## Background
Our brand sells motion kits online to people who build small routers, labellers and feeders. They need a 400 W AC servo motor with its matching drive and cables in one box. Buyers wire the kit themselves, and most returns come from crossed connections and rough parcel handling.

## Goals
- 1.3 Nm continuous up to 3,000 rpm, 3.8 Nm peak for 3 s, 5,000 rpm top speed.
- Single-phase supply, 200 to 240 V.
- Step-and-direction control through a 44-way high-density D-sub.
- Shaft angle within one turn known at power-up.
- Settings read and changed at the drive's front, safe from accidental touch. The front shows when the inside is still charged.
- Supplied cables about 3 m long, replaceable without opening the motor, which can't be joined the wrong way round.
- Survives a 0.8 m drop in its parcel.

## Constraints
- Motor face: 60 mm square flange, four 5.5 mm holes on a 70 mm circle, pilot 50 h7 x 3 mm. Shaft 14 h6, ending 30 mm from the flange, with a 5 x 5 mm key and M5 in its end.
- Shaft loads: 245 N radial at mid-length and 74 N axial. Bearings last 20,000 h at 3,000 rpm.
- Motor at most 105 mm long behind the mounting face. Cable exits, with their fittings, at most 50 mm above the shaft axis.
- Drive at most 45 mm wide, 190 mm high and 195 mm deep without plugs, held to a cabinet plate by two M4 screws 150 mm apart, one above the other.
- Motor and drive together at most 2.2 kg without cables.
- Air at 40 °C; motor on an aluminium plate of 250 x 250 x 6 mm. Motor IP65, drive IP20.
- 30,000 kits a year, at a making cost of 80 USD or less.
- The maker is a motor works with machining, press, winding and electronics assembly shops. Regional suppliers offer castings, forgings, sheet metal, extrusions, sintered parts, plastics, rubber, magnets and circuit boards.

---

**What the shaft asks**

1.3 Nm at 3,000 rpm is 1.3 x 314 = 408 W, so I drive the shaft directly, without gearing. The side load sizes the bearings. Their centres lie 8.5 and 72.5 mm behind the mounting face, and 245 N acts 15 mm ahead of it. The rear bearing takes 245 x 23.5 / 64 = 90 N and the front one 335 N. Forward thrust adds 74 N and a 50 N preload spring.

A 6202 in front then carries about 0.56 x 335 + 1.85 x 124 = 417 N. With its 7.65 kN rating it lasts about 34,000 h. A 6002 would save 3 mm of diameter, but with its 5.6 kN rating it reaches only about 13,500 h. Behind, a 6001 of 5.1 kN carries about 0.56 x 90 + 2.1 x 50 = 155 N and lasts about 200,000 h. Its 28 mm outside passes the 31 mm stator bore, so the finished rotor goes in from the front. The front bearing is fixed and the rear one floats on its wave washer.

**Torque inside a 60 mm square**

I use twelve slots and ten poles, with one coil round each tooth. Coils that span several teeth would cross each other at the ends and cost length. The stator is 103 sheets of 0.35 mm, a 36.05 mm stack. At over three million sheets a year, a progressive die is the obvious process.

Each coil has 62 turns of 0.475 mm wire. Its 9.4 g of copper is 5.9 m, or 0.58 ohm. Four coils in series per phase at 2.5 A lose 3 x 2.5² x 2.3 = 43 W cold and about 61 W at 125 °C. I estimate 1.3 Nm at 2.5 A and 3.8 Nm at 8.5 A, still to be tested.

Twelve slots and ten poles cog every 6 degrees, so the rotor has two rows of magnets 3 degrees apart. The ribs that locate them stand 1.5 degrees off the core's tongue. Turning one pack over gives the 3 degrees from a single die. At 5,000 rpm a 2.6 g magnet pulls outward with 0.0026 x 0.0135 x 524² = 9.6 N. On 120 mm² of glued base that is 0.08 MPa, where a structural adhesive bears several, with a glass tape as second hold. The running gap is 0.4 mm.

**A housing that must grip when hot**

A die-cast housing 65 mm deep would need about 1.1 mm of draft a side, and the flats have only 2.5 mm of wall. I use a sawn and bored 6063 extrusion, which also suits the cost aim. In steel it would add about 0.27 kg and break the mass limit.

The stator is shrunk in with 0.1 mm of interference. Aluminium outgrows steel by 55 x 11e-6 x 97 = 0.059 mm at 117 °C. Even at the loose limit of 0.07 mm, some 0.011 mm stays, which holds roughly 20 Nm at a friction of 0.1, against the 3.8 Nm peak.

Both shields and the encoder cover are die-cast A380, with their seats turned; milling them from solid at this volume wouldn't suit the price. Four M3 x 75 screws tie the rear shield to the front one through the housing. Separate screws hold the cover, so the encoder can be serviced with the motor still closed. Each body joint has a 1 mm O-ring squeezed to 0.8 mm between flat faces. I expect over 100 °C at the housing, so rings, shaft seal and gaskets are FKM.

**Angle and cables at the rear**

A bought, enclosed optical encoder is typically some 30 mm deep and would bring the motor to 107.5 mm. A two-pole magnet on the shaft's end, read by a chip on a 42 mm board, gives the angle at power-up. It needs a cover of only 14.5 mm. The magnet stands 2.7 mm from the bare board, which leaves room for the chip and its air gap.

Metal circular connectors on the motor would seal well, but work against the price. I take two moulded hoods with M10 glands. A gland pointing up from the power hood would reach 53 mm above the axis, so both point forward. Short leads end in latched, sealed couplings, four-way for power and nine-way for the encoder, so they can't be swapped. The 3 m cables unplug there. Under the power hood a keyed plug meets a socket in the housing wall, beside the earth lug.

**A drive 40 mm wide**

240 V gives a bus of 339 V, so the three 180 uF capacitors are rated 400 V. The peak of 8.5 A crests at 12 A. The power module's 20 A holds for a case at 25 °C, so its junction heat in 40 °C air has yet to be worked out.

All circuits on one board would need about 34,000 mm². At the limits of height and depth I could fit about 31,900. I stack two boards 16 mm apart and join them by pin strips, without a harness. The 18 mm capacitor cans are too tall for that gap and lie behind the smaller control board.

One die-cast heat sink carries everything. Its sixteen fins have about 16 x 2 x 136 x 7.3 = 32,000 mm² of side area. A film insulates it from the live pins. The case and fascia are flame-retardant PC-ABS, moulded with their vents, hooks and latches.

Mounting ears at the side would take the width to about 50 mm. The two M4 screws therefore sit in the rear plate, within 40 mm. The price is a ball-end key that has to pass the fins about 3 degrees off straight.

The display and four keys sit behind a hinged flap, and a neon lamp shows through the front while the bus is charged. The power header's stepped rim takes its plug one way only.

**Putting it together**

The wound, varnished stator drops into the heated housing onto a band in its bore. The rotor, with the front shield already on it, follows, then the rear shield. Encoder, cover and hoods come last. The encoder's cores have a loop of slack, so they are plugged in before the cover closes. In the drive, film, module and boards go onto the heat sink, then case and fascia. The capacitors also get a bead of silicone against parcel shocks.

**Against the brief**

- Torque, speed and 3 s peak: to be tested.
- Supply: not shown yet. Mains 10 % over 240 V puts 373 V on the 400 V capacitors, and braking adds to it. The levels of the braking transistor and the overvoltage trip must still be set.
- D-sub, flange, pilot, shaft, key and M4 spacing: met, at 44 ways, 60 mm with 5.5 mm holes on 70 mm, 49.975 to 50 x 3 mm, 13.989 to 14 x 30 mm, 5 x 5 mm with M5, and 150 mm.
- Angle at power-up: met by the two-pole magnet.
- Guarded settings and charge sign: met, by the flap and a lamp that glows until the bus nears 60 V.
- Cables: met at about 3 m, with keyed joints, but missed at the mains. The buyer still lands the mains wires in the terminal plug, and can mix those up. A live wire under the heat sink's earth screw would put mains on the metal, so the works must fit a mains lead that ends in a moulded, earthed mains plug, with its earth core on that screw and its other two in the terminal plug, which adds to the cost. A stop contactor must then switch the outlet, not the lead. Still to be worked out are the plugs for the countries the kit is sold in, the lead's length and its hold against a pull.
- 0.8 m drop: to be tested, in a parcel still to be designed.
- Shaft strength: met; 245 x 23.5 N mm bends it at 17 MPa, or 70 at a fourfold notch, against some 250 in fatigue.
- Bearing life: met for fatigue, at about 34,000 h against 20,000; grease life at this heat is to be worked out from its maker's data and tested.
- Motor length: met, 92 mm of 105. Cable exits: met, at most 45.8 mm of 50 above the axis, over a corner of the encoder gland's nut.
- Drive: width met, 40.2 mm of 45 with its label. Depth met, 175.5 mm over the flap's tab and about 190 of 195 while the flap swings. Height met, 172 mm with the flap shut and 188 mm with it open. The flap stops at 100 degrees, where its tab, 29.5 mm from the pivot, reaches 169 + 29.5 x sin 39° = 188 mm. At 120 degrees it would reach about 194 and miss the limit. The price is that the flap shades the display from above.
- Mass: estimated at 1.15 + 0.85 = 2.0 kg; to be weighed.
- 40 °C air: to be tested. I estimate 115 to 134 °C in the winding and 100 to 117 °C at the housing, which is too hot to touch. The motor therefore carries a hot-surface sign on its side, and its instructions have the buyer mount it out of reach or behind a guard.
- IP65: met at the couplings in the motor's leads by their rating, as long as they are joined. Unsealed ones would miss it and have to lie somewhere dry; the sealed ones cost more. The rest of the motor, and the drive's IP20, are to be tested.
- Cost: not costed; it must be added up against 80 USD before release. Castings, extrusion, stamped sheets, moulded hoods and the magnetic encoder serve it.

Two more points stay open. The motor has no heat sensor; the drive guards the winding by calculation from the current, which can't see hot air or a poor mounting. Its limits must allow for both, or the encoder board needs a sensor. And when the lamination die wears to its limit, the interference reaches 0.17 mm. I estimate 167 MPa in the housing's flats there, close to the alloy's minimum yield of 170 MPa, so the die is ordered at the small end. That doesn't clear a worn die: the stress in the drawn section has to be calculated, and the sheets' upper limit lowered if it is too high.

The model that follows still lacks the mains lead, which holds up its release.

design.py (build123d, millimetres) builds the pieces and their assembly, and ends with product, the parts list, where each made piece names the folder of its shop programs. Its other words: bodies: what moves as one, the first standing still; joins: how the copies of a body hold; joints: a tree, each at 0 in the pose drawn; holds_by: the pair that keeps a setting, or hand, or load; stops: copies that meet at the end of a range; cables: drawn only; order: each copy with the way it comes from, and how far; show: about six seconds of the product at work; stands: false if it is held, hung or bolted down; mounted: what a wall, door or bench holds; in_place: wound, tied or threaded where it sits; yearly: how many are made in a year; spec: the ratings, loads, sizes and flows of such a product; drives: what moves each axis; tools: tool points with their payload; tolerances: datums, sizes and fits that matter, by piece. Part 1 of 3:

FILE: design.py
"""400 W AC servo motor in the 60 mm frame, with its single-phase drive."""
from functools import cache
from math import cos, radians, sin, sqrt, tan

from build123d import *


# ---- Motor. Its z runs along the shaft from the mounting face; y is up.
FRAME, FLANGE_T, FLANGE_R = 60, 7, 3  # 60 mm servo flange: pilot 50 h7, four holes of 5.5 on PCD 70
PILOT_D, PILOT_H, MOUNT_PCD, MOUNT_D = 50, 3, 70, 5.5
POCKETS, POCKET_R0, POCKET_R1, POCKET_ANGLE, POCKET_DEPTH = 5, 15.3, 22.6, 52, 2.5
RELIEF, RELIEF_R, EDGE_R = 10, 4.8, 2  # the corners leave room for M5 mounting screws
HOUSING_L, REAR_T, COVER_L = 65, 5.5, 14.5
REAR_Z = -FLANGE_T - HOUSING_L
COVER_Z = REAR_Z - REAR_T
STOCK = 0.4  # on cast faces that are machined
SCREW_OUT, SCREW_SIDE, M3_CLEAR, HEAD_ROOM = 26.5, 16, 3.4, 6.4
TIES = [(SCREW_OUT, SCREW_SIDE), (-SCREW_SIDE, SCREW_OUT), (-SCREW_OUT, -SCREW_SIDE), (SCREW_SIDE, -SCREW_OUT)]
COVER_SCREWS = [(-x, y) for x, y in TIES]
TIE_DRILL, TIE_TAP = 6, 5.25  # flat-bottomed, to leave a floor under the mounting face
BORE_D, SPIGOT_PLAY, FRONT_SPIGOT, REAR_SPIGOT = 55, 0.03, 4, 3
BAND_D, BAND_L, BORE_LEAD, STATOR_KEY_W, STATOR_KEY_ANGLE = 54, 10, (0.2, 0.6), 3, 180  # the stator stops on a band in the bore, and is clocked by a keyway in it
GATE_GROOVE_W = 2.4  # opposite that keyway and too narrow for the key: room for what is left of the end insulator's gate
CORD, GLAND_DEPTH, GLAND_W = 1, 0.8, 1.3  # O-rings of 1 mm, squeezed by a fifth between faces
COVER_BORE, COVER_SPIGOT, REAR_WEB = 51, 2.7, 2.5
COVER_WALL, COVER_SEAT, TIE_POCKET = 2, 7.5, 3.5
WAIST_X, WAIST_H, WAIST_Z = 24, 16, 5.5  # a recess in each side of the cover
PEDESTAL_X0, PEDESTAL_X1, PEDESTAL_Y0, PEDESTAL_Y1 = -30, -6.5, 24.5, 32
WELL_Z, WELL_L, WELL_STEPS = -8.7, 7, [(-16.8, 9.6, 26.5), (-15.2, 5.2, 16.5)]  # x, width and floor of each step

SEAL_D, SEAL_W, SEAL_Z = 26, 4, -1.5
FRONT_BEARING, FRONT_BEARING_Z = (15, 35, 11, 21.4), -14  # 6202: bore, outside, width, inner ring
REAR_BEARING, REAR_BEARING_Z = (12, 28, 8, 17.1), -76.5  # 6001
WAVE_T, REAR_HOLE = 1.2, 22
KEEPER_D, KEEPER_BORE, KEEPER_T, KEEPER_R, KEEPER_ANGLE, KEEPER_TAP = 48.5, 31, 1.2, 21.3, 105, 6  # its screws stand between the coils
KEEPER_NIP = 0.2  # the front bearing stands proud of its boss, so that the keeper clamps its outer ring

SHAFT_D, SHAFT_END, SHAFT_STEP, END_TAP, END_DRILL = 14, 30, 3.5, 10, 13  # 14 h6 x 30, M5 in the end
KEY_W, KEY_L, KEYWAY_DEPTH, KEYWAY_Z, KEY_ANGLE = 5, 22, 3, 5, 130  # DIN 6885
CLIP_D, CLIP_T, CLIP_GROOVE = 14.3, 1, 1.1  # DIN 471 for a shaft of 15
COLLAR_D, CORE_BORE, NECK_D, SHAFT_TAIL, CORE_KEY_W, CORE_KEY_R = 19.4, 14, 13.8, -78.3, 2.5, 6.1
PRESS, SHRINK, BEARING_FIT, KEY_FIT, GLUE_GAP = 0.04, 0.1, 0.01, 0.03, 0.06  # the shrink still grips when the housing is hot
KNURL_DEPTH, KNURL_END, BALANCE_BORE = 0.12, 2, 14.25  # the knurl stops short of the core's ends; it throws up crests of 14.16, which a balance ring passes
HUB_D, HUB_L, HUB_SPIGOT_D, HUB_SPIGOT_L, HUB_HOLE_L, TARGET_D, TARGET_T = 10, 4, 5, 7, 9, 6, 2.5

STATOR_SHEET, STATOR_LAYERS, ROTOR_SHEET, ROTOR_LAYERS, STACK_Z = 0.35, 103, 0.5, 72, -59
STACK, CORE_L = STATOR_SHEET * STATOR_LAYERS, ROTOR_SHEET * ROTOR_LAYERS
SLOTS, STATOR_BORE, TOOTH_W, TOOTH_TIP, SLOT_FLOOR, SLOT_MOUTH, SLOT_R = 12, 31, 4, 16.3, 25.2, 2.4, 0.4
PEG_R, PEG_D, PEG_L, PEG_HOLE = 26.1, 1.2, 1.5, 1.4
LINER_T, LINER_FLAP = 0.2, 4
LANE, COIL_STATIONS = 2, (16.7, 24.4, 25.1)  # the winding needle's way down each slot; along a tooth, where its coil begins, is widest, and ends
CAP_T, CAP_H, CAP_R0, CAP_R1, CHEEK_R = 2, 6, 25.7, 26.8, 15.7  # the wire keeps CAP_T from the iron at the stack's ends
TURNS, WIRE_D, TAIL_R, TAIL_SIDE, TAIL_HOLE = 62, 0.475, 21, 2.75, 0.8  # the turns, 0.52 over the enamel, fill 70 % of a coil's section
PCB, RING_D, RING_BORE = 1.6, 53, 33.6
LEAD_PADS, LEAD_PAD_R, LEAD_BORE = (-7.5, 232.5, -22.5), 19.1, 1.3  # angles of the U, V and W pads
POLES, CORE_D, RIB_W, RIB_H, MAGNET_T, MAGNET_EDGE, SKEW, WRAP_T = 10, 24.2, 0.8, 0.6, 2.8, 2.1, 3, 0.2
BALANCE_D, BALANCE_T = 28, 1
ENCODER_D, BRACKET_H, BRACKET_WALL, ENCODER_R, BRACKET_PEG, ENCODER_TAP, ENCODER_BOSS_Z = 42, 4.8, 1.8, 18, 2, 4.4, -1.6
ENCODER_SCREWS, ENCODER_PEGS, ENCODER_SOCKET = (45, 225), (135, 315), (-10.5, 6)
BRACKET_Z = COVER_Z - COVER_SPIGOT
ENCODER_Z = BRACKET_Z - BRACKET_H - PCB

# A hood's z is up, and its y points along the cable from the gland's seat.
# width, length, height, base width, base length, half span of the screws, y of the screws, height of the gland
POWER_HOOD, ENCODER_HOOD = (16, 19.5, 14, 26, 20, 10.3, -11, 7), (14.6, 13, 12.6, 23, 13.4, 9.3, -6.5, 6.3)
POWER_HOOD_AT, ENCODER_HOOD_AT = (6, FRAME / 2, -51.8), (-18.2, PEDESTAL_Y1, -78.5)
HOOD_WALL, HOOD_NECK, GLAND_D, GLAND_THREAD, GLAND_L, M2_CLEAR = 1.8, 2.4, 10, 4, 8.5, 2.3
GASKET_FREE, GASKET_T, HOOD_COLLAR, SEAL_WASHER = 1, 0.8, 3.4, (4.4, 2, 0.5)
SOCKET_Z, SOCKET_SLOT, SOCKET_H, SOCKET_PITCH, PLUG_H, HOOD_TAP = -66.4, (11, 5, 1.5), 5.5, 3.2, 7.7, 4.2  # under the power hood
LUG_AT, LUG_T, LUG_WASHER, LUG_REACH, LUG_H = (9, -60.3), 0.6, (6, 3.2, 0.6), 5.2, 4.4  # under the power hood
CABLE_D, CORE_WIRE, SIGNAL_WIRE = 6, 1.3, 0.8
POWER_COUPLING, ENCODER_COUPLING, COUPLING_L, COUPLING_IN = 12, 14, 24, 13  # sealed, 4 and 9 ways
LABEL_T, MOTOR_LABEL, MOTOR_LABEL_Z, HOT_SIGN = 0.15, (48, 27), -39.5, 26  # the sign is a triangle of that side

# ---- Drive. Its x runs forward to the front face, y from the near side, z up from the floor.
DRIVE_AT, DEPTH, WIDTH, BOTTOM, TOP = (74, 91, 0), 170, 40, 5, 172
CASE_T, ROOF_T, FASCIA_T, DRAFT = 2.2, 2.8, 2, 0.5
GROOVE_W, GROOVE_DEPTH, GROOVE_PITCH, GROOVE_EDGE, GROOVE_X0, GROOVE_X1 = 2.6, 0.9, 5, 8, -161.5, -13
BRICK, BRICK_GAP, BRICK_FIRST = 31, 3, (-149.5, -135.5)
VENT_W, VENT_L, VENT_PITCH, VENT_X0, VENTS, VENT_Y = 2.2, 20, 5.5, -158, 25, 15.5
BACK_T, BACK_CUT, LATCH_Z, LATCH_W, LATCH_L, LATCH_T, LATCH_BAR, SLIT = 4, 11, (39.5, 137.5), 14, 9, 1.4, 1.4, 1.3
WINDOW_L, WINDOW_W, BARB = 3.2, 8, 0.8
HOOK_X, HOOK_L, HOOK_REACH, HOOK_T, HOOK_PLAY = -150, 6, 3, 2.5, 0.2  # two hooks keep the case's rear on the heat sink, and so its latches in
FOOT_X, FOOT_Y, FOOT_L, FOOT_T = -87, 4.5, 11, 3
CASE_SCREW_X, CASE_SCREW_Y, CASE_BOSS = -41.5, 25.5, (6, 8.5, 7.8)
LABEL_X, LABEL_Z, DRIVE_LABEL = -85, 89.5, (77, 96)

SINK_Y, SINK_T, SINK_FRONT = 30.3, 2.4, -2.2
FINS, FIN_X0, FIN_PITCH, FIN_ROOT, FIN_TIP, FIN_Z0, FIN_Z1 = 16, -19, 9, 2.4, 1.6, 22, 158
WALL_HOLES, WALL_HOLE_Y, WALL_HOLE_D = (15, 165), 35.8, 4.5  # a slot and a hole for M4 cap screws into the cabinet's plate; a ball-end key reaches them past the fins' ends, 3 degrees off straight
WALL_T, WALL_SEAT_W, WALL_SEAT_Y, BACK_STOCK = 3.5, 10, 32, 0.8  # the seats of their heads and the whole back are milled flat
EARTH_SCREWS, EARTH_BOSS_D, EARTH_BOSS_H = [(-46, 5), (-34, 5)], 8, 3
BOSS_D, SPACER_L = 6, 16
SPACERS = [(-23.5, 76), (-23.5, 132), (-95.5, 76), (-95.5, 162)]
BOARD_SCREWS = [(-23.5, 14.5), (-158.5, 14.5), (-158.5, 162), (-68.5, 108)]  # the first earths the heat sink, and the last brings its heat to a thermistor
POWER_Y = 24.2  # the power board's back
CONTROL_Y = POWER_Y - 2 * PCB - SPACER_L
BOARD_FRONT, BOARD_BACK, BOARD_BOTTOM, BOARD_TOP, CONTROL_BACK, CONTROL_BOTTOM = -2.5, -164, 9.5, 167.5, -101, 71
NOOK_X, NOOK_Z, CONTROL_NOOK_X = -21, 141.2, -15  # the boards' corner is cut away for the display
MODULE_AT, MODULE, MODULE_SCREWS, MODULE_OFF, MODULE_ROWS, MODULE_PAD = (-77.4, 30), (44.4, 22, 5.4), 39.3, -0.85, 25.23, 0.3  # SDIP-25L, whose screws stand off its middle
MODULE_EAR, MODULE_LEGS = 3, (-20.6, -15.9, -11.2, -6.5, 0, 6.5, 11.2, 15.9, 20.6)  # its power legs
CAPACITORS, CAPACITOR_D, CAPACITOR_L = [(-118, 31), (-118, 51), (-118, 71)], 18, 40
RECTIFIER_AT, RELAY_AT, TRANSFORMER_AT, STACK_PLUG_AT = (-63.5, 62.5), (-90, 63), (-146, 134), (-62, 150)
FERRITE, BOBBIN, BOBBIN_ROWS, BOBBIN_PITCH, BOBBIN_WAYS, BOBBIN_HOLE = (20, 20, 5.7), (20, 19, 4), 15.24, 5.08, 4, 1.1  # E 20/10/6 core on a lying bobbin
PIN_PITCH, STACK_WAYS, DISPLAY_WAYS, DISPLAY_PLUG_Z, STRIP_SOCKET_H, STRIP_BASE_H = 2.54, 11, 4, 156, 8.5, 2.5  # pin strips join the three boards
SHEET_T = 0.25

HEADER_Y, HEADER_Z, HEADER_POLES, HEADER_PITCH = 14.2, 39.3, 8, 7.5  # pluggable terminal header
SHROUD, SHROUD_PROUD, SHROUD_WALL, SHROUD_R, SHROUD_PLAY = (9, 60), 3.2, 1.1, 1.2, 0.3
SHROUD_BAY, SHROUD_KEY, SHROUD_KEY_Z = (27, 1.3), (3.6, 1.8), 21.2  # length and depth of the bay for the plug's latch, and of the two channels for its keys
HEADER_X, HEADER_BACK, HEADER_FLOOR = -10.2, -12.2, -7  # its legs, its back and the floor of its shroud
CHARGE_AT, CHARGE_D, CHARGE_X = (7, 57.5), 3, -15.5  # the window of the lamp that glows while the bus is charged
FEEDBACK_Y, FEEDBACK_Z, FEEDBACK, FEEDBACK_OPENING, FEEDBACK_EARS = 15.9, 77.2, (12.4, 7.6, 15), (16.5, 10.5), (22, 5.5)  # IEEE 1394
DSUB_Z, DSUB_POSTS, DSUB_SHELL, DSUB_RISE = 114.3, 47.04, (7.9, 38.4, 6), 6.3  # D-sub, shell size B
DSUB_CUT_OUT, JACK_POST_L = 1.75, 5.8  # the rear-mount cut-out of IEC 60807-3, 11.4 x 42.5, passes the plug's shell
DSUB_LEGS = (-7.3, 47.1)
DSUB_Y = CONTROL_Y + PCB + DSUB_RISE
STRIP_Y, STRIP_H, FLAP_Z, HEAD_FRONT, HEAD_BACK, HEAD_SIDE, HEAD_WALL = 30, 0.8, 143.3, -3, -14.7, 2.4, 1.8
PIVOT_X, PIVOT_Z, PIVOT_D, ARM_T, FLAP_OPEN = -9, 169, 2, 2, 100  # the open flap's tab stays below 190
PLATE_TOP = FLAP_Z - 0.4
ARM_DRAFT, PIVOT_HOLE, GUSSET_L, GUSSET_H, KEY_DISH = 0.12, 1.98, 14, 9, (6, 0.7)
DETENT_R, DETENT_H, DETENT_W, DETENT_DEPTH = 2.2, 0.75, 1, 0.4  # a nub on each side of the head holds the flap shut and open, against about 3 N on its tab
HEAD_SCREW, HEAD_EAR_Y, HEAD_EAR_T = (-21, 165.5), 35.93, 1.5  # an ear that holds the head to the heat sink
STOP_L, STOP_H = 6, 2.4  # a block beside that ear stops the flap's far arm
TAB_Y, TAB_W, TAB_H, TAB_L = 31, 8, 4, 5.5
EARS, EAR_X, EAR_W, EAR_T, EAR_BOSS = (40, 110), -9, 10, 2.3, 2.5  # their bosses are on the heat sink's outside, away from the live pins
EAR_Y = SINK_Y + SINK_T + EAR_BOSS
DISPLAY_X, DISPLAY_BOARD, DISPLAY_BOARD_Z, DISPLAY, DISPLAY_Z = -9.5, (30.4, 25.6), 154.6, (28, 9, 6), 161.8
KEYS, KEY_PITCH, KEY_Z, DISPLAY_SCREW_Z = 4, 7, 152, 144.8
DISPLAY_PLUG_Y = CONTROL_Y + PCB + PIN_PITCH / 2
KEY_YS = [WIDTH / 2 + (k - (KEYS - 1) / 2) * KEY_PITCH for k in range(KEYS)]
DISPLAY_SCREWS = [(WIDTH / 2 + side * KEY_PITCH, DISPLAY_SCREW_Z) for side in (-1, 1)]

LOW, HIGH = (Align.CENTER, Align.CENTER, Align.MIN), (Align.CENTER, Align.CENTER, Align.MAX)


def polar(r, angle):
    return r * cos(radians(angle)), r * sin(radians(angle))


def turned(point, angle):
    """A point (x, y, ...) turned about the origin."""
    c, s = polar(1, angle)
    return (point[0] * c - point[1] * s, point[0] * s + point[1] * c, *point[2:])


def slope(angle):
    return tan(radians(angle))


def outline(points, plane=Plane.XY):
    """A face through points (x, y); a third number rounds that corner."""
    twice_area = sum(a[0] * b[1] - a[1] * b[0] for a, b in zip(points, [*points[1:], points[0]]))
    with BuildSketch(plane) as sketch:
        Polygon(*[p[:2] for p in (points if twice_area > 0 else points[::-1])], align=None)
        for x, y, radius in (p for p in points if len(p) > 2):
            fillet(sketch.vertices().sort_by_distance((x, y, 0))[0], radius)
    return sketch.sketch


def section(points):
    """Half of a round piece's section, as (radius, z)."""
    return outline(points, Plane.XZ)


def oblong(x0, x1, y0, y1, radius=0):
    return [(x, y, radius) if radius else (x, y) for x, y in ((x0, y0), (x1, y0), (x1, y1), (x0, y1))]


def body_points():
    """The motor's outline: a square with relieved corners."""
    out, inner = FRAME / 2, FRAME / 2 - RELIEF
    return [turned(p, 90 * k) for k in range(4) for p in ((out, inner, EDGE_R), (inner, inner, RELIEF_R), (inner, out, EDGE_R))]


def drill_point(d, depth):
    """The section of a blind hole that goes down from z = 0 and ends in a 140 degree point."""
    return section([(0, 0), (d / 2, 0), (d / 2, -depth), (0, -depth - d / 2 * slope(20))])


@cache
def tapped_hole(d, pitch, thread, drilled):
    with BuildPart() as hole:
        revolve(drill_point(d - pitch, drilled), Axis.Z)
        Cylinder(d / 2, thread, align=HIGH)
    return hole.part


# ---- Motor: castings and housing

KEEPER_SCREWS = [polar(KEEPER_R, KEEPER_ANGLE + 120 * k) for k in range(3)]
MOUNT_HOLES = [polar(MOUNT_PCD / 2, 45 + 90 * k) for k in range(4)]
SPIGOT_R = (BORE_D - SPIGOT_PLAY) / 2
SHOULDER_Z, FRONT_BOSS_Z = FRONT_BEARING_Z + FRONT_BEARING[2], FRONT_BEARING_Z + KEEPER_NIP


def pilot_pocket():
    with BuildPart() as pocket:
        with BuildSketch(Plane.XY.offset(PILOT_H)) as sector:
            Circle(POCKET_R1)
            Circle(POCKET_R0, mode=Mode.SUBTRACT)
            Polygon((0, 0), polar(FRAME, -90 - POCKET_ANGLE / 2), polar(FRAME, -90 + POCKET_ANGLE / 2), align=None, mode=Mode.INTERSECT)
            fillet(sector.vertices(), 1.6)
        extrude(amount=-POCKET_DEPTH, taper=7)
        fillet(pocket.edges().group_by(Axis.Z)[0], 0.8)
    return pocket.part


@cache
def front_shield_casting():
    back, spigot, boss, seat = -FLANGE_T - STOCK, -FLANGE_T - FRONT_SPIGOT, FRONT_BOSS_Z - STOCK, FRONT_BEARING[1] / 2
    with BuildPart() as part:
        with BuildSketch(Plane.XY.offset(STOCK)):
            RectangleRounded(FRAME, FRAME, FLANGE_R)
        extrude(amount=back - STOCK, taper=1.7)
        Cylinder(PILOT_D / 2, 4 * FLANGE_T, mode=Mode.SUBTRACT)
        revolve(section([(SEAL_D / 2 - 0.3, PILOT_H), (PILOT_D / 2 + 0.3, PILOT_H), (PILOT_D / 2 + 0.5, STOCK), (BORE_D / 2 + 0.5, STOCK),
                         (BORE_D / 2 + 0.5, back), (BORE_D / 2 + 0.3, spigot), (24.95, spigot), (24.4, -3.2, 1), (21, -3.2, 1), (20.3, boss),
                         (seat - 0.25, boss), (seat - 0.85, SHOULDER_Z - STOCK, 0.8), (SEAL_D / 2 - 0.75, SHOULDER_Z - STOCK)]), Axis.Z)
        with Locations(*[(x, y, boss) for x, y in KEEPER_SCREWS]):
            Cone(2.9, 3.7, -boss - 2.5, align=LOW)
        with BuildSketch(Plane.XY.offset(spigot)):
            with PolarLocations(KEEPER_R + 3, len(KEEPER_SCREWS), KEEPER_ANGLE):
                Rectangle(3, 4.2)
        extrude(amount=-spigot - 2.5, taper=-3.5)
        with PolarLocations(0, POCKETS):
            add(pilot_pocket(), mode=Mode.SUBTRACT)
        with Locations(*[(x, y, back) for x, y in MOUNT_HOLES]):
            Cone(MOUNT_D / 2 - 0.25, MOUNT_D / 2 - 0.75, STOCK - back, align=LOW, mode=Mode.SUBTRACT)
    return part.part


def make_front_shield():
    spigot, seat, pilot = -FLANGE_T - FRONT_SPIGOT, FRONT_BEARING[1] / 2, PILOT_D / 2 - 0.005
    with BuildPart() as part:
        add(front_shield_casting())
        revolve(section([(pilot - 0.5, PILOT_H), (pilot, PILOT_H - 0.5), (pilot, 0), (FRAME, 0), (FRAME, PILOT_H)]), Axis.Z, mode=Mode.SUBTRACT)
        revolve(section([(FRAME, -FLANGE_T), (SPIGOT_R, -FLANGE_T), (SPIGOT_R, spigot + 0.6), (SPIGOT_R - 0.6, spigot), (FRAME, spigot)]), Axis.Z, mode=Mode.SUBTRACT)
        revolve(section([(0, PILOT_H), (SEAL_D / 2, PILOT_H), (SEAL_D / 2, SHOULDER_Z), (seat, SHOULDER_Z), (seat, FRONT_BOSS_Z + 0.5),
                         (seat + 0.5, FRONT_BOSS_Z), (FRAME, FRONT_BOSS_Z), (FRAME, -FRAME), (0, -FRAME)]), Axis.Z, mode=Mode.SUBTRACT)
        revolve(section([(0, PILOT_H), (SEAL_D / 2 + 0.6, PILOT_H), (0, PILOT_H - SEAL_D / 2 - 0.6)]), Axis.Z, mode=Mode.SUBTRACT)
        with Locations(*MOUNT_HOLES):
            Hole(MOUNT_D / 2)
            Cone(MOUNT_D / 2, MOUNT_D / 2 + 0.3, 0.3, align=HIGH, mode=Mode.SUBTRACT)
        with Locations(*[Pos(x, y, -FLANGE_T) * Rot(X=180) for x, y in TIES]):
            Hole(1.25, TIE_DRILL)
            Hole(1.5, TIE_TAP)
        with Locations(*[Pos(x, y, FRONT_BOSS_Z) * Rot(X=180) for x, y in KEEPER_SCREWS]):
            add(tapped_hole(2.5, 0.45, KEEPER_TAP, KEEPER_TAP + 1), mode=Mode.SUBTRACT)
    return part.part


def hood_screws(hood, at):
    """Where a hood's two screws stand, as the motor's x and z."""
    return [(at[0] + side * hood[5], at[2] + hood[6]) for side in (-1, 1)]


def downward(x, y, z):
    """A place on the motor's top, with z pointing up."""
    return Pos(x, y, z) * Rot(X=-90)


def seal_seat(bore):
    """At a bore's mouth, z = 0: the seat of an O-ring, and the lead-in under it."""
    r = bore / 2
    return [(r + GLAND_W, 0), (r + GLAND_W, -GLAND_DEPTH), (r + BORE_LEAD[0], -GLAND_DEPTH), (r, -GLAND_DEPTH - BORE_LEAD[1])]


BAND_GROOVES = [(GATE_GROOVE_W, STATOR_KEY_ANGLE - 180), (STATOR_KEY_W, STATOR_KEY_ANGLE)]


def housing_bore():
    """From the rear end to the front spigot's seat, as (radius, z)."""
    bore, band, stop = BORE_D / 2, BAND_D / 2, STACK_Z + STACK + FLANGE_T
    return [*[(r, -HOUSING_L - z) for r, z in seal_seat(BORE_D)], (bore, stop), (band, stop), (band, stop + BAND_L), (bore, -FRONT_SPIGOT - 0.8)]


def make_housing():
    """Its z = 0 is the front end."""
    with BuildPart() as part:
        with BuildSketch():
            add(outline(body_points()))
            for width, angle in BAND_GROOVES:
                Rectangle(BORE_D / 2 - 0.05, width, angle, (Align.MIN, Align.CENTER), Mode.SUBTRACT)
        extrude(amount=-HOUSING_L)
        revolve(section([(0, -HOUSING_L), *housing_bore(), *seal_seat(BORE_D)[::-1], (0, 0)]), Axis.Z, mode=Mode.SUBTRACT)
        with Locations(*TIES):
            Hole(M3_CLEAR / 2)
        with BuildSketch(Plane(downward(POWER_HOOD_AT[0], FRAME / 2, SOCKET_Z + FLANGE_T))):
            RectangleRounded(*SOCKET_SLOT)
        extrude(amount=-6, mode=Mode.SUBTRACT)
        with Locations(downward(LUG_AT[0], FRAME / 2, LUG_AT[1] + FLANGE_T)):
            Hole(1.5, 6)
        near, far = (downward(x, FRAME / 2, z + FLANGE_T) for x, z in hood_screws(POWER_HOOD, POWER_HOOD_AT))
        with Locations(near):
            Hole(1, HOOD_TAP)
        with Locations(far):
            add(tapped_hole(2, 0.4, HOOD_TAP, HOOD_TAP + 0.8), mode=Mode.SUBTRACT)
    return part.part


REAR_BACK = -REAR_T - COVER_SPIGOT
REAR_MOUTH = REAR_BEARING_Z + REAR_BEARING[2] - REAR_Z
REAR_FLOOR = REAR_BEARING_Z - WAVE_T - REAR_Z
COVER_SPIGOT_R = (COVER_BORE - SPIGOT_PLAY) / 2


@cache
def rear_shield_casting():
    """Its z = 0 is the face that meets the housing."""
    back, seat, floor = REAR_BACK - STOCK, REAR_BEARING[1] / 2, REAR_BACK + REAR_WEB
    with BuildPart() as part:
        extrude(outline(body_points(), Plane.XY.offset(STOCK)), -REAR_T - 2 * STOCK, taper=1.9)
        Cylinder(COVER_BORE / 2, 4 * REAR_T, mode=Mode.SUBTRACT)
        revolve(section([(seat - 0.25, REAR_MOUTH), (16, REAR_MOUTH), (16.55, floor, 1), (23.8, floor, 1), (24.4, REAR_SPIGOT),
                         (BORE_D / 2 + 0.3, REAR_SPIGOT), (BORE_D / 2 + 0.5, STOCK), (BORE_D / 2 + 0.5, -REAR_T - STOCK), (COVER_BORE / 2 + 0.5, -REAR_T - STOCK),
                         (COVER_BORE / 2 + 0.3, back), (REAR_HOLE / 2 - 0.65, back), (REAR_HOLE / 2 - 0.3, REAR_FLOOR + STOCK), (seat - 0.8, REAR_FLOOR + STOCK, 0.8)]), Axis.Z)
        with Locations(*[(*polar(ENCODER_R, a), floor - 0.5) for a in ENCODER_SCREWS + ENCODER_PEGS]):
            Cone(2.9, 2.5, ENCODER_BOSS_Z - floor + 0.5, align=LOW)
    return part.part


def make_rear_shield():
    seat = REAR_BEARING[1] / 2 + BEARING_FIT
    with BuildPart() as part:
        add(rear_shield_casting())
        revolve(section([(FRAME, 0), (SPIGOT_R, 0), (SPIGOT_R, REAR_SPIGOT - 0.4), (SPIGOT_R - 0.4, REAR_SPIGOT), (FRAME, REAR_SPIGOT)]), Axis.Z, mode=Mode.SUBTRACT)
        revolve(section([(0, REAR_MOUTH), (seat + 0.5, REAR_MOUTH), (seat, REAR_MOUTH - 0.5), (seat, REAR_FLOOR), (REAR_HOLE / 2, REAR_FLOOR), (REAR_HOLE / 2, REAR_BACK),
                         (COVER_SPIGOT_R - 0.3, REAR_BACK), (COVER_SPIGOT_R, REAR_BACK + 0.3), (COVER_SPIGOT_R, -REAR_T),
                         (FRAME, -REAR_T), (FRAME, -FRAME), (0, -FRAME)]), Axis.Z, mode=Mode.SUBTRACT)
        with Locations(*TIES):
            Hole(M3_CLEAR / 2)
        with Locations(*COVER_SCREWS):
            Hole(1.5)
        with Locations(*[Pos(*polar(ENCODER_R, a), REAR_BACK) * Rot(X=180) for a in ENCODER_SCREWS]):
            add(tapped_hole(2, 0.4, ENCODER_TAP, ENCODER_TAP + 0.7), mode=Mode.SUBTRACT)
        for angle in ENCODER_PEGS:
            with Locations(Pos(*polar(ENCODER_R, angle), REAR_BACK) * Rot(X=180)):
                add(revolve(drill_point(BRACKET_PEG, 2.5), Axis.Z, mode=Mode.PRIVATE), mode=Mode.SUBTRACT)
    return part.part


def screw_notch(x, y, z):
    """The outline of the room for a screw's head, open to the nearest side and to the corner."""
    quarter = 0 if abs(x) > abs(y) else 90
    u, v = turned((x, y), -quarter)
    su, sv, r = u / abs(u), v / abs(v), HEAD_ROOM / 2
    corners = [(u - su * r, v - sv * r, r - 0.2), (u + su * 8, v - sv * r), (u + su * 8, v + sv * 7.5), (u - su * r, v + sv * 7.5)]
    return outline([turned(p, quarter) for p in corners], Plane.XY.offset(z))


@cache
def cover_room():
    """The inside of the encoder cover"""
    step = -COVER_SPIGOT - 0.5
    with BuildPart() as room:
        with Locations((0, 0, STOCK)):
            Cone(COVER_BORE / 2 - 0.7, COVER_BORE / 2 - 0.3, STOCK - step, align=HIGH)
        with BuildSketch(Plane.XY.offset(step)) as deep:
            Circle(COVER_BORE / 2 - 0.7)
            Rectangle(2 * WAIST_X - 3.2, FRAME, mode=Mode.INTERSECT)
            fillet(deep.vertices(), 3)
        extrude(amount=COVER_WALL - COVER_L - step, taper=3.2)
    return room.part


@cache
def cover_well():
    """The way for the encoder's cores, down through the pedestal. Its lower step is narrow, and keeps a wall to the relieved corner"""
    top = PEDESTAL_Y1 + 1
    with BuildPart() as well:
        for x, width, floor in WELL_STEPS:
            with BuildSketch(Plane(downward(x, top, WELL_Z))):
                RectangleRounded(width, WELL_L - 2 * (PEDESTAL_Y1 + 1 - top) * slope(3), 2)
            extrude(amount=floor - top, taper=2.7)
            top = floor
    return well.part


def tie_pocket(x, y):
    """Room for a tie screw's head: a notch, or a round pocket under the pedestal."""
    with BuildPart() as pocket:
        if y > PEDESTAL_Y0:
            with Locations((x, y, STOCK)):
                Cone(HEAD_ROOM / 2 - 0.25, HEAD_ROOM / 2, TIE_POCKET + STOCK, align=HIGH)
        else:
            extrude(screw_notch(x, y, STOCK), -TIE_POCKET - STOCK, taper=3.5)
    return pocket.part


@cache
def cover_shell():
    """The cover's outside. Its z = 0 is the face that meets the rear shield."""
    length, rim, top = -COVER_L - STOCK, Plane.XY.offset(STOCK), PEDESTAL_Y1 + 0.55
    with BuildPart() as part:
        extrude(outline(body_points(), rim), length, taper=1.3)
        for x, y in COVER_SCREWS:
            extrude(screw_notch(x, y, -COVER_SEAT), -COVER_L, taper=-2.5, mode=Mode.SUBTRACT)
        extrude(outline([(PEDESTAL_X0, PEDESTAL_Y0, 1), (PEDESTAL_X1, PEDESTAL_Y0), (PEDESTAL_X1, top, 1), (PEDESTAL_X0, top, 1)], rim), length, taper=1.3)
        for side in (-1, 1):
            extrude(outline(oblong(side * WAIST_X, side * FRAME, -WAIST_H / 2, WAIST_H / 2, 1.5), Plane.XY.offset(-WAIST_Z)), -COVER_L, taper=-2, mode=Mode.SUBTRACT)
    return part.part


@cache
def cover_casting():
    with BuildPart() as part:
        add(cover_shell())
        add([cover_room(), cover_well(), *[tie_pocket(x, y) for x, y in TIES]], mode=Mode.SUBTRACT)
    return part.part


def make_encoder_cover():
    bore, depth = COVER_BORE / 2, -COVER_SPIGOT - 0.5
    with BuildPart() as part:
        add(cover_casting())
        revolve(section([(0, depth), (bore, depth), *seal_seat(COVER_BORE)[::-1], (FRAME, 0), (FRAME, 1), (0, 1)]), Axis.Z, mode=Mode.SUBTRACT)
        split(bisect_by=Plane.XZ.offset(-PEDESTAL_Y1))
        with Locations(*COVER_SCREWS):
            Hole(M3_CLEAR / 2, COVER_SEAT)
        with Locations(*[downward(x, PEDESTAL_Y1, z - COVER_Z) for x, z in hood_screws(ENCODER_HOOD, ENCODER_HOOD_AT)]):
            add(tapped_hole(2, 0.4, HOOD_TAP, HOOD_TAP + 0.8), mode=Mode.SUBTRACT)
    return part.part


def keeper_holes():
    return [(x, y, 2.9) for x, y in KEEPER_SCREWS]


def make_keeper():
    with BuildPart() as part:
        with BuildSketch():
            Circle(KEEPER_D / 2)
            Circle(KEEPER_BORE / 2, mode=Mode.SUBTRACT)
            for x, y, d in keeper_holes():
                with Locations((x, y)):
                    Circle(d / 2, mode=Mode.SUBTRACT)
        extrude(amount=KEEPER_T)
    return part.part


# ---- Motor: rotor

CORE_FRONT, CORE_BACK = STACK_Z + CORE_L + BALANCE_T, STACK_Z - BALANCE_T
CORE_KEYWAY = (REAR_BEARING_Z + REAR_BEARING[2], CORE_FRONT - CORE_KEY_W / 2 - 0.05)  # from its open end to the centre of its round one


def shaft_points(stock=0):
    """The shaft's outline from the front end, as (radius, z); stock is left on the three ground seats."""
    end, front, rear = SHAFT_D / 2 - 0.003 + stock, (FRONT_BEARING[0] + BEARING_FIT) / 2 + stock, (REAR_BEARING[0] + BEARING_FIT) / 2 + stock
    core, shoulder = (CORE_BORE + PRESS) / 2, REAR_BEARING_Z + REAR_BEARING[2]
    return [(SHAFT_D / 2 - 0.6, SHAFT_END), (end, SHAFT_END - 0.6 - stock), (end, SHAFT_STEP + stock), (front, SHAFT_STEP - 1 + stock), (front, FRONT_BEARING_Z),
            (COLLAR_D / 2, FRONT_BEARING_Z), (COLLAR_D / 2, CORE_FRONT), (core, CORE_FRONT), (core, CORE_BACK), (NECK_D / 2, CORE_BACK - 1),
            (NECK_D / 2, shoulder), (rear, shoulder), (rear, SHAFT_TAIL + 0.5 + stock), (REAR_BEARING[0] / 2 - 0.5, SHAFT_TAIL)]


def make_shaft():
    """The core's seat has a straight knurl, which is drawn plain"""
    with BuildPart() as part:
        revolve(section([(0, SHAFT_END), *shaft_points(), (0, SHAFT_TAIL)]), Axis.Z)
        revolve(section(oblong(CLIP_D / 2, COLLAR_D, SHOULDER_Z, SHOULDER_Z + CLIP_GROOVE)), Axis.Z, mode=Mode.SUBTRACT)
        with BuildSketch(Plane.YZ.offset(SHAFT_D / 2 - KEYWAY_DEPTH)):
            SlotCenterPoint((0, SHAFT_END), (0, KEYWAY_Z + KEY_W / 2), KEY_W - KEY_FIT)
        extrude(amount=KEY_W, mode=Mode.SUBTRACT)
        with Locations((0, 0, SHAFT_END)):
            add(tapped_hole(5, 0.8, END_TAP, END_DRILL), mode=Mode.SUBTRACT)
            Cone(2.5, 2.9, 0.7, align=HIGH, mode=Mode.SUBTRACT)
        with BuildSketch(Plane.YZ.offset(CORE_KEY_R)):  # clocks the two packs of the core
            SlotCenterPoint((0, CORE_KEYWAY[0]), (0, CORE_KEYWAY[1]), CORE_KEY_W)
        extrude(amount=CORE_KEY_W, mode=Mode.SUBTRACT)
        with Locations(Pos(Z=SHAFT_TAIL) * Rot(X=180)):  # reamed for the magnet hub
            add(revolve(drill_point(HUB_SPIGOT_D, HUB_HOLE_L), Axis.Z, mode=Mode.PRIVATE), mode=Mode.SUBTRACT)
            Cone(HUB_SPIGOT_D / 2, HUB_SPIGOT_D / 2 + 0.4, 0.7, align=HIGH, mode=Mode.SUBTRACT)
    return part.part


def rotor_points():
    """The two corners at the top of a magnet's locating rib."""
    return [(CORE_D / 2 + RIB_H, side * RIB_W / 2) for side in (-1, 1)]


TONGUE_R, TONGUE_W = CORE_KEY_R + 0.1, CORE_KEY_W - 0.04


def make_rotor_lamination():
    """The ribs stand half the skew off the tongue, so a pack that is turned over stands the whole skew on."""
    with BuildPart() as part:
        with BuildSketch():
            Circle(CORE_D / 2)
            with PolarLocations(CORE_D / 2, POLES, -SKEW / 2):
                Rectangle(2 * RIB_H, RIB_W)
            Circle(CORE_BORE / 2, mode=Mode.SUBTRACT)
            add(outline(oblong(TONGUE_R, CORE_BORE / 2 + 1, -TONGUE_W / 2, TONGUE_W / 2)))
        extrude(amount=ROTOR_SHEET)
    return part.part


def make_ring(outside, inside, length):
    with BuildPart() as part:
        revolve(section(oblong(inside / 2, outside / 2, 0, length)), Axis.Z)
    return part.part


def make_balance_ring():
    return make_ring(BALANCE_D, BALANCE_BORE, BALANCE_T)


def make_magnet():
    """A crowned segment that lies between two ribs."""
    r, half, side = CORE_D / 2, 180 / POLES, RIB_W / 2 + 0.05
    foot, edge = (turned((sqrt(radius ** 2 - side ** 2), -side), half) for radius in (r, r + MAGNET_EDGE))
    with BuildPart() as part:
        with BuildSketch():
            with BuildLine():
                ThreePointArc(foot, (r, 0), (foot[0], -foot[1]))
                Line((foot[0], -foot[1]), (edge[0], -edge[1]))
                ThreePointArc((edge[0], -edge[1]), (r + MAGNET_T, 0), edge)
                Line(edge, foot)
            make_face()
        extrude(amount=CORE_L / 2, dir=(0, 0, 1))
    return part.part


def magnet_angle(k):
    """The second row stands half a cogging period on from the first."""
    return (k + 0.5) * 360 / POLES + (k // POLES - 0.5) * SKEW


def hub_pocket():
    """From the magnet's end, as (radius, z); the magnet lies on its ledge."""
    pocket = (TARGET_D + GLUE_GAP) / 2
    return [(pocket + 0.3, 0), (pocket, 0.3), (pocket, TARGET_T), (TARGET_D / 2 - 0.25, TARGET_T)]


def hub_points():
    """From the spigot's end, as (radius, z)."""
    r, spigot, end = HUB_D / 2, (HUB_SPIGOT_D - SPIGOT_PLAY) / 2, HUB_L + HUB_SPIGOT_L
    return [(spigot - 0.4, end), (spigot, end - 0.4), (spigot, HUB_L), (r, HUB_L), (r, 0)]


def make_magnet_hub():
    point = (0, TARGET_T + hub_pocket()[-1][0] * slope(20))
    with BuildPart() as part:
        revolve(section([(0, HUB_L + HUB_SPIGOT_L), *hub_points(), *hub_pocket(), point]), Axis.Z)
    return part.part


# ---- Motor: stator

HALF_SLOT = 180 / SLOTS
STATOR_PEGS = [polar(PEG_R, 90 * k) for k in range(4)]


def slot_points():
    """A slot that lies along x, and runs on into the bore."""
    corner = (SLOT_FLOOR, SLOT_FLOOR * slope(HALF_SLOT) - TOOTH_W / 2 / cos(radians(HALF_SLOT)), SLOT_R)
    root = turned((TOOTH_TIP, -TOOTH_W / 2, 0.3), HALF_SLOT)
    lip = (root[0] + (root[1] - SLOT_MOUTH / 2) * slope(HALF_SLOT), SLOT_MOUTH / 2, 0.3)
    half = [corner, root, lip, (STATOR_BORE / 2 - 0.8, SLOT_MOUTH / 2, 0.3)]
    return half + [(x, -y, r) for x, y, r in half[::-1]]


def make_stator_lamination():
    with BuildPart() as part:
        with BuildSketch():
            Circle((BORE_D + SHRINK) / 2)
            Circle(STATOR_BORE / 2, mode=Mode.SUBTRACT)
            with PolarLocations(0, SLOTS, HALF_SLOT):
                add(outline(slot_points()), mode=Mode.SUBTRACT)
            with Locations(*STATOR_PEGS):
                Circle(PEG_HOLE / 2, mode=Mode.SUBTRACT)
        extrude(amount=STATOR_SHEET)
    return part.part


def liner_points(inset=0):
    """Half of the liner's outer face, or of its inner one: floor, flank, back of the shoe, and the flap in the needle's lane."""
    r, flank, shoe, lane = SLOT_R - inset, TOOTH_W / 2 + inset, TOOTH_TIP + inset, LANE / 2 - LINER_T + inset
    corner = (SLOT_FLOOR - inset, (SLOT_FLOOR - inset) * slope(HALF_SLOT) - flank / cos(radians(HALF_SLOT)), r)
    root = turned((shoe, -flank, r), HALF_SLOT)
    return [corner, root, (root[0] + (root[1] - lane) * slope(HALF_SLOT), lane, r), (TOOTH_TIP + LINER_FLAP, lane)]


def make_slot_liner():
    """A creased strip that wraps both coil sides. Its flaps stand out of the slot's mouth while the needle winds, and are then tucked up between the coils."""
    half = liner_points() + liner_points(LINER_T)[::-1]
    with BuildPart() as part:
        extrude(outline(half + [(p[0], -p[1], *p[2:]) for p in half[::-1]]), STACK / 2 + CAP_T, both=True)
    return part.part


def make_end_insulator():
    """It lies on the stack's end at z = 0, and carries the coils' end turns. Its key finds the keyway in the housing."""
    with BuildPart() as part:
        revolve(section([(CAP_R0, 0), (CAP_R1, 0), (CAP_R1 - 0.1, CAP_H), (CAP_R0 + 0.1, CAP_H)]), Axis.Z)
        with BuildSketch():
            with PolarLocations((CHEEK_R + CAP_R0 + 1) / 2, SLOTS):
                Rectangle(CAP_R0 - CHEEK_R, TOOTH_W)
        extrude(amount=CAP_T)
        with BuildSketch():
            with PolarLocations((CHEEK_R + COIL_STATIONS[0]) / 2, SLOTS):
                Rectangle(COIL_STATIONS[0] - CHEEK_R, TOOTH_W)
        extrude(amount=CAP_H - 0.5, taper=0.8)
        half = STATOR_KEY_W / 2 - 0.1
        with BuildPart(mode=Mode.PRIVATE) as key:
            extrude(outline([(-half, 0), (half, 0), (half - 0.06, CAP_H - 2), (0.4, CAP_H), (-0.4, CAP_H), (0.06 - half, CAP_H - 2)], Plane.YZ), BORE_D)
            revolve(section([(CAP_R1 - 0.5, 0), (BORE_D / 2 - 0.1, 0), (BORE_D / 2 - 0.17, CAP_H), (CAP_R1 - 0.5, CAP_H)]), Axis.Z, mode=Mode.INTERSECT)
        add(key.part, rotation=(0, 0, STATOR_KEY_ANGLE))
        with Locations(*[(x, y, 0.1) for x, y in STATOR_PEGS]):
            Cylinder(PEG_D / 2, PEG_L + 0.1, align=HIGH)
    return part.part


def coil_half_width(along):
    """A coil fills its side of the slot up to the needle's lane and to the lined floor."""
    c, s = polar(1, HALF_SLOT)
    return min((along * s - LANE / 2) / c, (SLOT_FLOOR - LINER_T - along * c) / s)


def make_coil():
    """The turns round the tooth that lies along x, drawn as their envelope, with both ends led out to the phase ring. Neighbours are wound opposite ways."""
    window, reach = TOOTH_W / 2 + LINER_T, STACK / 2 + CAP_T
    with BuildPart() as part:
        for along in COIL_STATIONS:
            build = coil_half_width(along) - window
            with BuildSketch(Plane.YZ.offset(along)):
                RectangleRounded(2 * (window + build), 2 * (reach + build), build + 0.5)
        loft(ruled=True)
        Box(FRAME, 2 * window, 2 * reach, mode=Mode.SUBTRACT)
        with Locations(*[(TAIL_R, side * TAIL_SIDE, -reach) for side in (-1, 1)]):
            Cylinder(WIRE_D / 2, CAP_H - CAP_T + PCB, align=HIGH)
    return part.part


def coil_tails():
    """For each coil, where its start and its end pass through the phase ring."""
    return [[turned((TAIL_R, side * TAIL_SIDE), 360 / SLOTS * k) for side in (-1, 1)] for k in range(SLOTS)]


def make_board(points, holes):
    with BuildPart() as part:
        with BuildSketch():
            if isinstance(points, list):
                add(outline(points))
            else:
                Circle(points / 2)
            for x, y, d in holes:
                with Locations((x, y)):
                    Circle(d / 2, mode=Mode.SUBTRACT)
        extrude(amount=PCB)
    return part.part


def make_phase_ring():
    tails = [(x, y, TAIL_HOLE) for pair in coil_tails() for x, y in pair]
    return make_board(RING_D, [(0, 0, RING_BORE), *tails, *[(*polar(LEAD_PAD_R, a), LEAD_BORE) for a in LEAD_PADS]])


# ---- Motor: encoder, hoods and label

def encoder_holes():
    return [(*polar(ENCODER_R, a), 2.2) for a in ENCODER_SCREWS] + [(*polar(ENCODER_R, a), BRACKET_PEG) for a in ENCODER_PEGS]


def make_encoder_board():
    return make_board(ENCODER_D, encoder_holes())


def make_encoder_bracket():
    """The board lies at z = 0 and the rear shield at its top; two pegs locate it in each."""
    outer, inner = ENCODER_D / 2, ENCODER_D / 2 - BRACKET_WALL
    with BuildPart() as part:
        revolve(section([(inner, 0), (outer, 0), (outer - 0.08, BRACKET_H), (inner + 0.08, BRACKET_H)]), Axis.Z)
        with Locations(*[polar(ENCODER_R, a) for a in ENCODER_SCREWS]):
            Cone(2.5, 2.42, BRACKET_H, align=LOW)
            Cone(M2_CLEAR / 2, M2_CLEAR / 2 + 0.06, BRACKET_H, align=LOW, mode=Mode.SUBTRACT)
        with Locations(*[polar(ENCODER_R, a) for a in ENCODER_PEGS]):
            Cone(1.8, 1.72, BRACKET_H, align=LOW)
            with Locations((0, 0, -PCB)):
                Cylinder(BRACKET_PEG / 2 - 0.04, PCB + BRACKET_H + 2, align=LOW)
    return part.part


def hood_base(hood):
    return oblong(-hood[3] / 2, hood[3] / 2, -hood[4], 0, 1.5)


def hood_opening(hood):
    width, length = hood[:2]
    return oblong(HOOD_WALL - width / 2, width / 2 - HOOD_WALL, HOOD_WALL - length, -GLAND_THREAD - 0.2, 1)


def hood_room(hood):
    with BuildPart() as room:
        extrude(outline(hood_opening(hood)), hood[2] - HOOD_WALL + 0.4, taper=1)
    return room.part


def hood_core(hood):
    """The gland's hole as moulded."""
    with BuildPart() as core:
        with Locations(Pos(0, 0, hood[7]) * Rot(X=-90)):
            Cone(4.2, 4.3, GLAND_THREAD + 0.8, align=HIGH)
    return core.part


@cache
def hood_moulding(hood):
    width, length, height, _, _, span, screw_y, gland = hood
    neck = min(height - gland - 0.15, 6.3)
    with BuildPart() as part:
        extrude(outline(oblong(-width / 2, width / 2, -length, -HOOD_NECK, 1.5)), height, taper=1)
        fillet(part.faces().sort_by(Axis.Z)[-1].edges(), 1)
        with BuildSketch(Plane.XZ):
            with BuildLine():
                Polyline((-neck, gland), (-neck - 0.12, 0), (neck + 0.12, 0), (neck, gland))
                ThreePointArc((neck, gland), (0, gland + neck), (-neck, gland))
            make_face()
        extrude(amount=GLAND_THREAD, dir=(0, -1, 0))
        extrude(outline(hood_base(hood)), HOOD_WALL)
        add([hood_room(hood), hood_core(hood)], mode=Mode.SUBTRACT)
        with Locations((-span, screw_y), (span, screw_y)):
            Cone(HOOD_COLLAR / 2 - 0.03, HOOD_COLLAR / 2, GASKET_T, align=HIGH)  # bears on the metal, and sets the gasket's squeeze
            Hole(M2_CLEAR / 2)
    return part.part


def make_hood(hood):
    with BuildPart() as part:
        add(hood_moulding(hood))
        with Locations(Pos(0, 0, hood[7]) * Rot(X=-90)):
            Hole(GLAND_D / 2, GLAND_THREAD + 2)  # M10 x 1, for the gland
    return part.part


def make_power_hood():
    return make_hood(POWER_HOOD)


def make_encoder_hood():
    return make_hood(ENCODER_HOOD)


def gasket_holes(hood):
    return [(side * hood[5], hood[6], HOOD_COLLAR + 0.1) for side in (-1, 1)]


def make_gasket(hood):
    with BuildPart() as part:
        with BuildSketch():
            add(outline(hood_base(hood)))
            add(outline(hood_opening(hood)), mode=Mode.SUBTRACT)
            for x, y, d in gasket_holes(hood):
                with Locations((x, y)):
                    Circle(d / 2, mode=Mode.SUBTRACT)
        extrude(amount=GASKET_FREE)
    return part.part


def make_power_gasket():
    return make_gasket(POWER_HOOD)


def make_encoder_gasket():
    return make_gasket(ENCODER_HOOD)


def label_points(size):
    return oblong(-size[0] / 2, size[0] / 2, -size[1] / 2, size[1] / 2, 1)


def make_label(size):
    with BuildPart() as part:
        extrude(outline(label_points(size)), LABEL_T)
    return part.part


def make_motor_label():
    return make_label(MOTOR_LABEL)


def make_hot_sign():
    """The hot-surface sign, ISO 7010 W017."""
    half, low = HOT_SIGN / 2, HOT_SIGN / 2 * slope(30)
    with BuildPart() as part:
        extrude(outline([(-half, -low, 2), (half, -low, 2), (0, 2 * low, 2)]), LABEL_T)
    return part.part


def make_drive_label():
    return make_label(DRIVE_LABEL)


# ---- Drive. Heat sink, case and power board are drawn as seen from the near side: x forward, y up, z toward the viewer.

BACK_X = BACK_T - DEPTH
BOSS_H = SINK_Y - POWER_Y
ROOF_INSIDE = ROOF_T - (SINK_Y - CASE_T) * slope(DRAFT)  # the case's top and bottom, where they meet the heat sink
MODULE_HOLES = [(MODULE_AT[0] + side * MODULE_SCREWS / 2, MODULE_AT[1] + MODULE_OFF) for side in (-1, 1)]
EAR_HOLES = [(EAR_X, z) for z in EARS]
FASCIA_SCREWS = [*[(x, z, SINK_Y - EAR_Y - EAR_T) for x, z in EAR_HOLES], (*HEAD_SCREW, SINK_Y - HEAD_EAR_Y - HEAD_EAR_T)]
MODULE_BOSS, MODULE_ACCESS = 2.6, 6.2

def hook_notch(z, way):
    """In the heat sink's edge, walking forward: the case's hook drops through it and slides back."""
    x0, x1, deep = HOOK_X - 0.3, HOOK_X + HOOK_L + HOOK_REACH + 1, z + way * (ROOF_INSIDE + 0.3)
    return [(x0, z), (x0, deep, 0.8), (x1, deep, 0.8), (x1, z)]


def sink_points():
    foot = [x for x, _ in EARTH_SCREWS]
    return [(BACK_X - 1, BOTTOM), *hook_notch(BOTTOM, 1), (foot[0] - 8, BOTTOM, 1), (foot[0] - 6, 0, 1), (foot[1] + 6, 0, 1), (foot[1] + 8, BOTTOM, 1), (SINK_FRONT, BOTTOM, 1),
            (SINK_FRONT, NOOK_Z, 1), (HEAD_BACK - 0.3, NOOK_Z, 1), (HEAD_BACK - 0.3, TOP, 1), *hook_notch(TOP, -1)[::-1], (BACK_X - 1, TOP)]


def module_pad(margin=0):
    (x, z), (length, width, _) = MODULE_AT, MODULE
    return oblong(x - length / 2 - 1 - margin, x + length / 2 + 1 + margin, z - width / 2 - 1 - margin, z + width / 2 + 1 + margin, 2)


def wall_slot():
    """Seen from the front. It is open to the side, so that the drive slides onto its lower screw and hangs there."""
    z, r, floor, mouth = WALL_HOLES[0], WALL_HOLE_D / 2, SINK_Y - WALL_HOLE_Y + WALL_HOLE_D / 2, SINK_Y - WIDTH - 1
    return [(z - r + 0.1, floor, r - 0.1), (z + r - 0.1, floor, r - 0.1), (z + r + 0.3, mouth), (z - r - 0.3, mouth)]


@cache
def heat_sink_casting():
    """Its z = 0 is the inner face of the base, and the die's parting"""
    outer, tall = SINK_Y - WIDTH, SINK_Y - CASE_T - 0.1
    with BuildPart() as part:
        extrude(outline(sink_points()), -SINK_T, taper=3)
        fin = [(-FIN_ROOT / 2 - 1.2, 0.4 - SINK_T), (-FIN_ROOT / 2 - 1.2, -SINK_T), (-FIN_ROOT / 2, -SINK_T, 1), (-FIN_TIP / 2, outer, 0.5)]
        with BuildPart(mode=Mode.PRIVATE) as one:
            extrude(outline(fin + [(-p[0], *p[1:]) for p in fin[::-1]], Plane.XZ.offset(-FIN_Z1)), FIN_Z1 - FIN_Z0)
            extrude(outline([(FIN_Z0, 0), (FIN_Z1, 0), (FIN_Z1 - 3, outer), (FIN_Z0 + 3, outer)], Plane.YZ), FIN_PITCH, both=True, mode=Mode.INTERSECT)
        with Locations(*[(FIN_X0 - k * FIN_PITCH, 0) for k in range(FINS)]):
            add(one.part)
        with BuildPart(mode=Mode.PRIVATE) as back:
            face = -DEPTH - BACK_STOCK
            extrude(outline([(face, 0), (face + tall * slope(1), tall), (BACK_X - tall * slope(1.85), tall), (BACK_X, 0), (BACK_X + outer * slope(2.3), outer), (face - outer * slope(1.2), outer)], Plane.XZ), -TOP)
            with BuildSketch(Plane.YZ) as rim:
                add(outline([(0, 0), (0.5, tall), (TOP - 0.5, tall), (TOP, 0), (TOP - 0.3, outer), (0.3, outer)]))
                add(outline(wall_slot()), mode=Mode.SUBTRACT)
            extrude(amount=face, mode=Mode.INTERSECT)
        add(back.part)
        root = [(BACK_X - 1, -1), (BACK_X + 1.5, -1), (BACK_X + 1.5, 0), (BACK_X, 0, 1), (BACK_X - 1.5 * slope(1.85), 1.5), (BACK_X - 1, 1.5)]
        extrude(outline(root, Plane.XZ.offset(-BOARD_BOTTOM)), BOARD_BOTTOM - BOARD_TOP)
        catch, tip = LATCH_BAR + 0.1 - DEPTH, SINK_Y - LATCH_T + BARB
        barb = [(catch - 0.05, tall), (catch, tip), (catch + 0.4, tip), (BACK_X - tall * slope(1.85) - 0.05, tip - BARB - 0.1), (BACK_X - tall * slope(1.85), tall)]
        for z in LATCH_Z:
            extrude(outline(barb, Plane.XZ.offset(-z)), WINDOW_W / 2 - 0.5, both=True)
        boss = section([(0, -1), (BOSS_D / 2 + 1.4, -1), (BOSS_D / 2 + 1.4, 0), (BOSS_D / 2 + 0.3, 0, 1), (BOSS_D / 2, BOSS_H + STOCK), (0, BOSS_H + STOCK)])
        with Locations(*SPACERS, *BOARD_SCREWS):
            add(revolve(boss, Axis.Z, mode=Mode.PRIVATE))
        with BuildPart(mode=Mode.PRIVATE) as block:  # for the case's two screws
            Box(*CASE_BOSS, align=LOW)
            draft(block.faces().filter_by(Axis.Z, reverse=True), Plane.XY, 2)
            fillet(block.edges().group_by(Axis.Z)[1], 1)
        with Locations((CASE_SCREW_X, (BOTTOM + TOP) / 2)):
            with GridLocations(0, TOP - BOTTOM - 2 * ROOF_INSIDE - CASE_BOSS[1], 1, 2):
                add(block.part)
        extrude(outline(module_pad()), MODULE_PAD + STOCK, taper=10)
        with Locations(*[(x, z, 0.5 - SINK_T) for x, z in MODULE_HOLES]):
            Cone(BOSS_D / 2 - 0.3, BOSS_D / 2, MODULE_BOSS + 0.5, align=HIGH)
        with Locations(*[(x, z, 0.5 - SINK_T) for x, z in EARTH_SCREWS]):
            Cone(EARTH_BOSS_D / 2 - 0.25, EARTH_BOSS_D / 2, EARTH_BOSS_H + 0.5, align=HIGH)
        for places, top in ((EAR_HOLES, EAR_Y), ([HEAD_SCREW], HEAD_EAR_Y)):
            with Locations(*[(x, z, 0.5 - SINK_T) for x, z in places]):
                Cone(BOSS_D / 2, BOSS_D / 2 + 0.3, top - SINK_Y - SINK_T + 0.5, align=HIGH)
    return part.part


CASE_TAP, CASE_DRILL = 6.3, 7.2
WALL_SEATS = [(0, WALL_HOLES[0] + WALL_HOLE_D), (TOP, WALL_HOLES[1] - WALL_HOLE_D)]  # each from the edge to the centre of its round end


def make_heat_sink():
    with BuildPart() as part:
        add(heat_sink_casting())
        with Locations(*[(x, z, BOSS_H) for x, z in SPACERS + BOARD_SCREWS]):
            Cylinder(BOSS_D, 1, align=LOW, mode=Mode.SUBTRACT)
        extrude(outline(module_pad(1), Plane.XY.offset(MODULE_PAD)), 1, mode=Mode.SUBTRACT)
        with Locations(*SPACERS, *BOARD_SCREWS, *EAR_HOLES, *MODULE_HOLES, HEAD_SCREW):
            Hole(1.5)
        with Locations(*EARTH_SCREWS):
            Hole(2)
        split(bisect_by=Plane.YZ.offset(-DEPTH))
        with BuildSketch(Plane.XY.offset(SINK_Y - WALL_SEAT_Y)):
            x = WALL_T + WALL_SEAT_W / 2 - DEPTH
            for edge, end in WALL_SEATS:
                SlotCenterPoint((x, edge), (x, end), WALL_SEAT_W)
        extrude(amount=-WIDTH, mode=Mode.SUBTRACT)
        with Locations(Pos(-DEPTH, WALL_HOLES[1], SINK_Y - WALL_HOLE_Y) * Rot(Y=-90)):
            Hole(WALL_HOLE_D / 2, BACK_T + 1)
        with Locations(*[Pos(CASE_SCREW_X, z, SINK_Y - CASE_SCREW_Y) * Rot(X=turn) for z, turn in ((BOTTOM + ROOF_INSIDE, 90), (TOP - ROOF_INSIDE, -90))]):
            add(tapped_hole(2.5, 0.45, CASE_TAP, CASE_DRILL), mode=Mode.SUBTRACT)
    return part.part


def grooves():
    """Each groove in the case's side as (x0, x1, z): four rows above and four below, broken like brickwork."""
    found = []
    for row in range(4):
        starts = [GROOVE_X0, *[x for k in range(5) if (x := BRICK_FIRST[row % 2] + k * BRICK) < GROOVE_X1 - 8]]
        for x0, x1 in zip(starts, [*[x - BRICK_GAP for x in starts[1:]], GROOVE_X1]):
            found += [(x0, x1, TOP - GROOVE_EDGE - row * GROOVE_PITCH), (x0, x1, BOTTOM + GROOVE_EDGE + row * GROOVE_PITCH)]
    return found


def hook_section(z, way):
    """The case's top or bottom, carried on past the heat sink's base."""
    deep = SINK_T + HOOK_PLAY + HOOK_T
    return [(z, -SINK_Y), (z + way * ROOF_INSIDE, -SINK_Y), (z + way * (ROOF_INSIDE - deep * slope(DRAFT)), -SINK_Y - deep), (z, -SINK_Y - deep)]
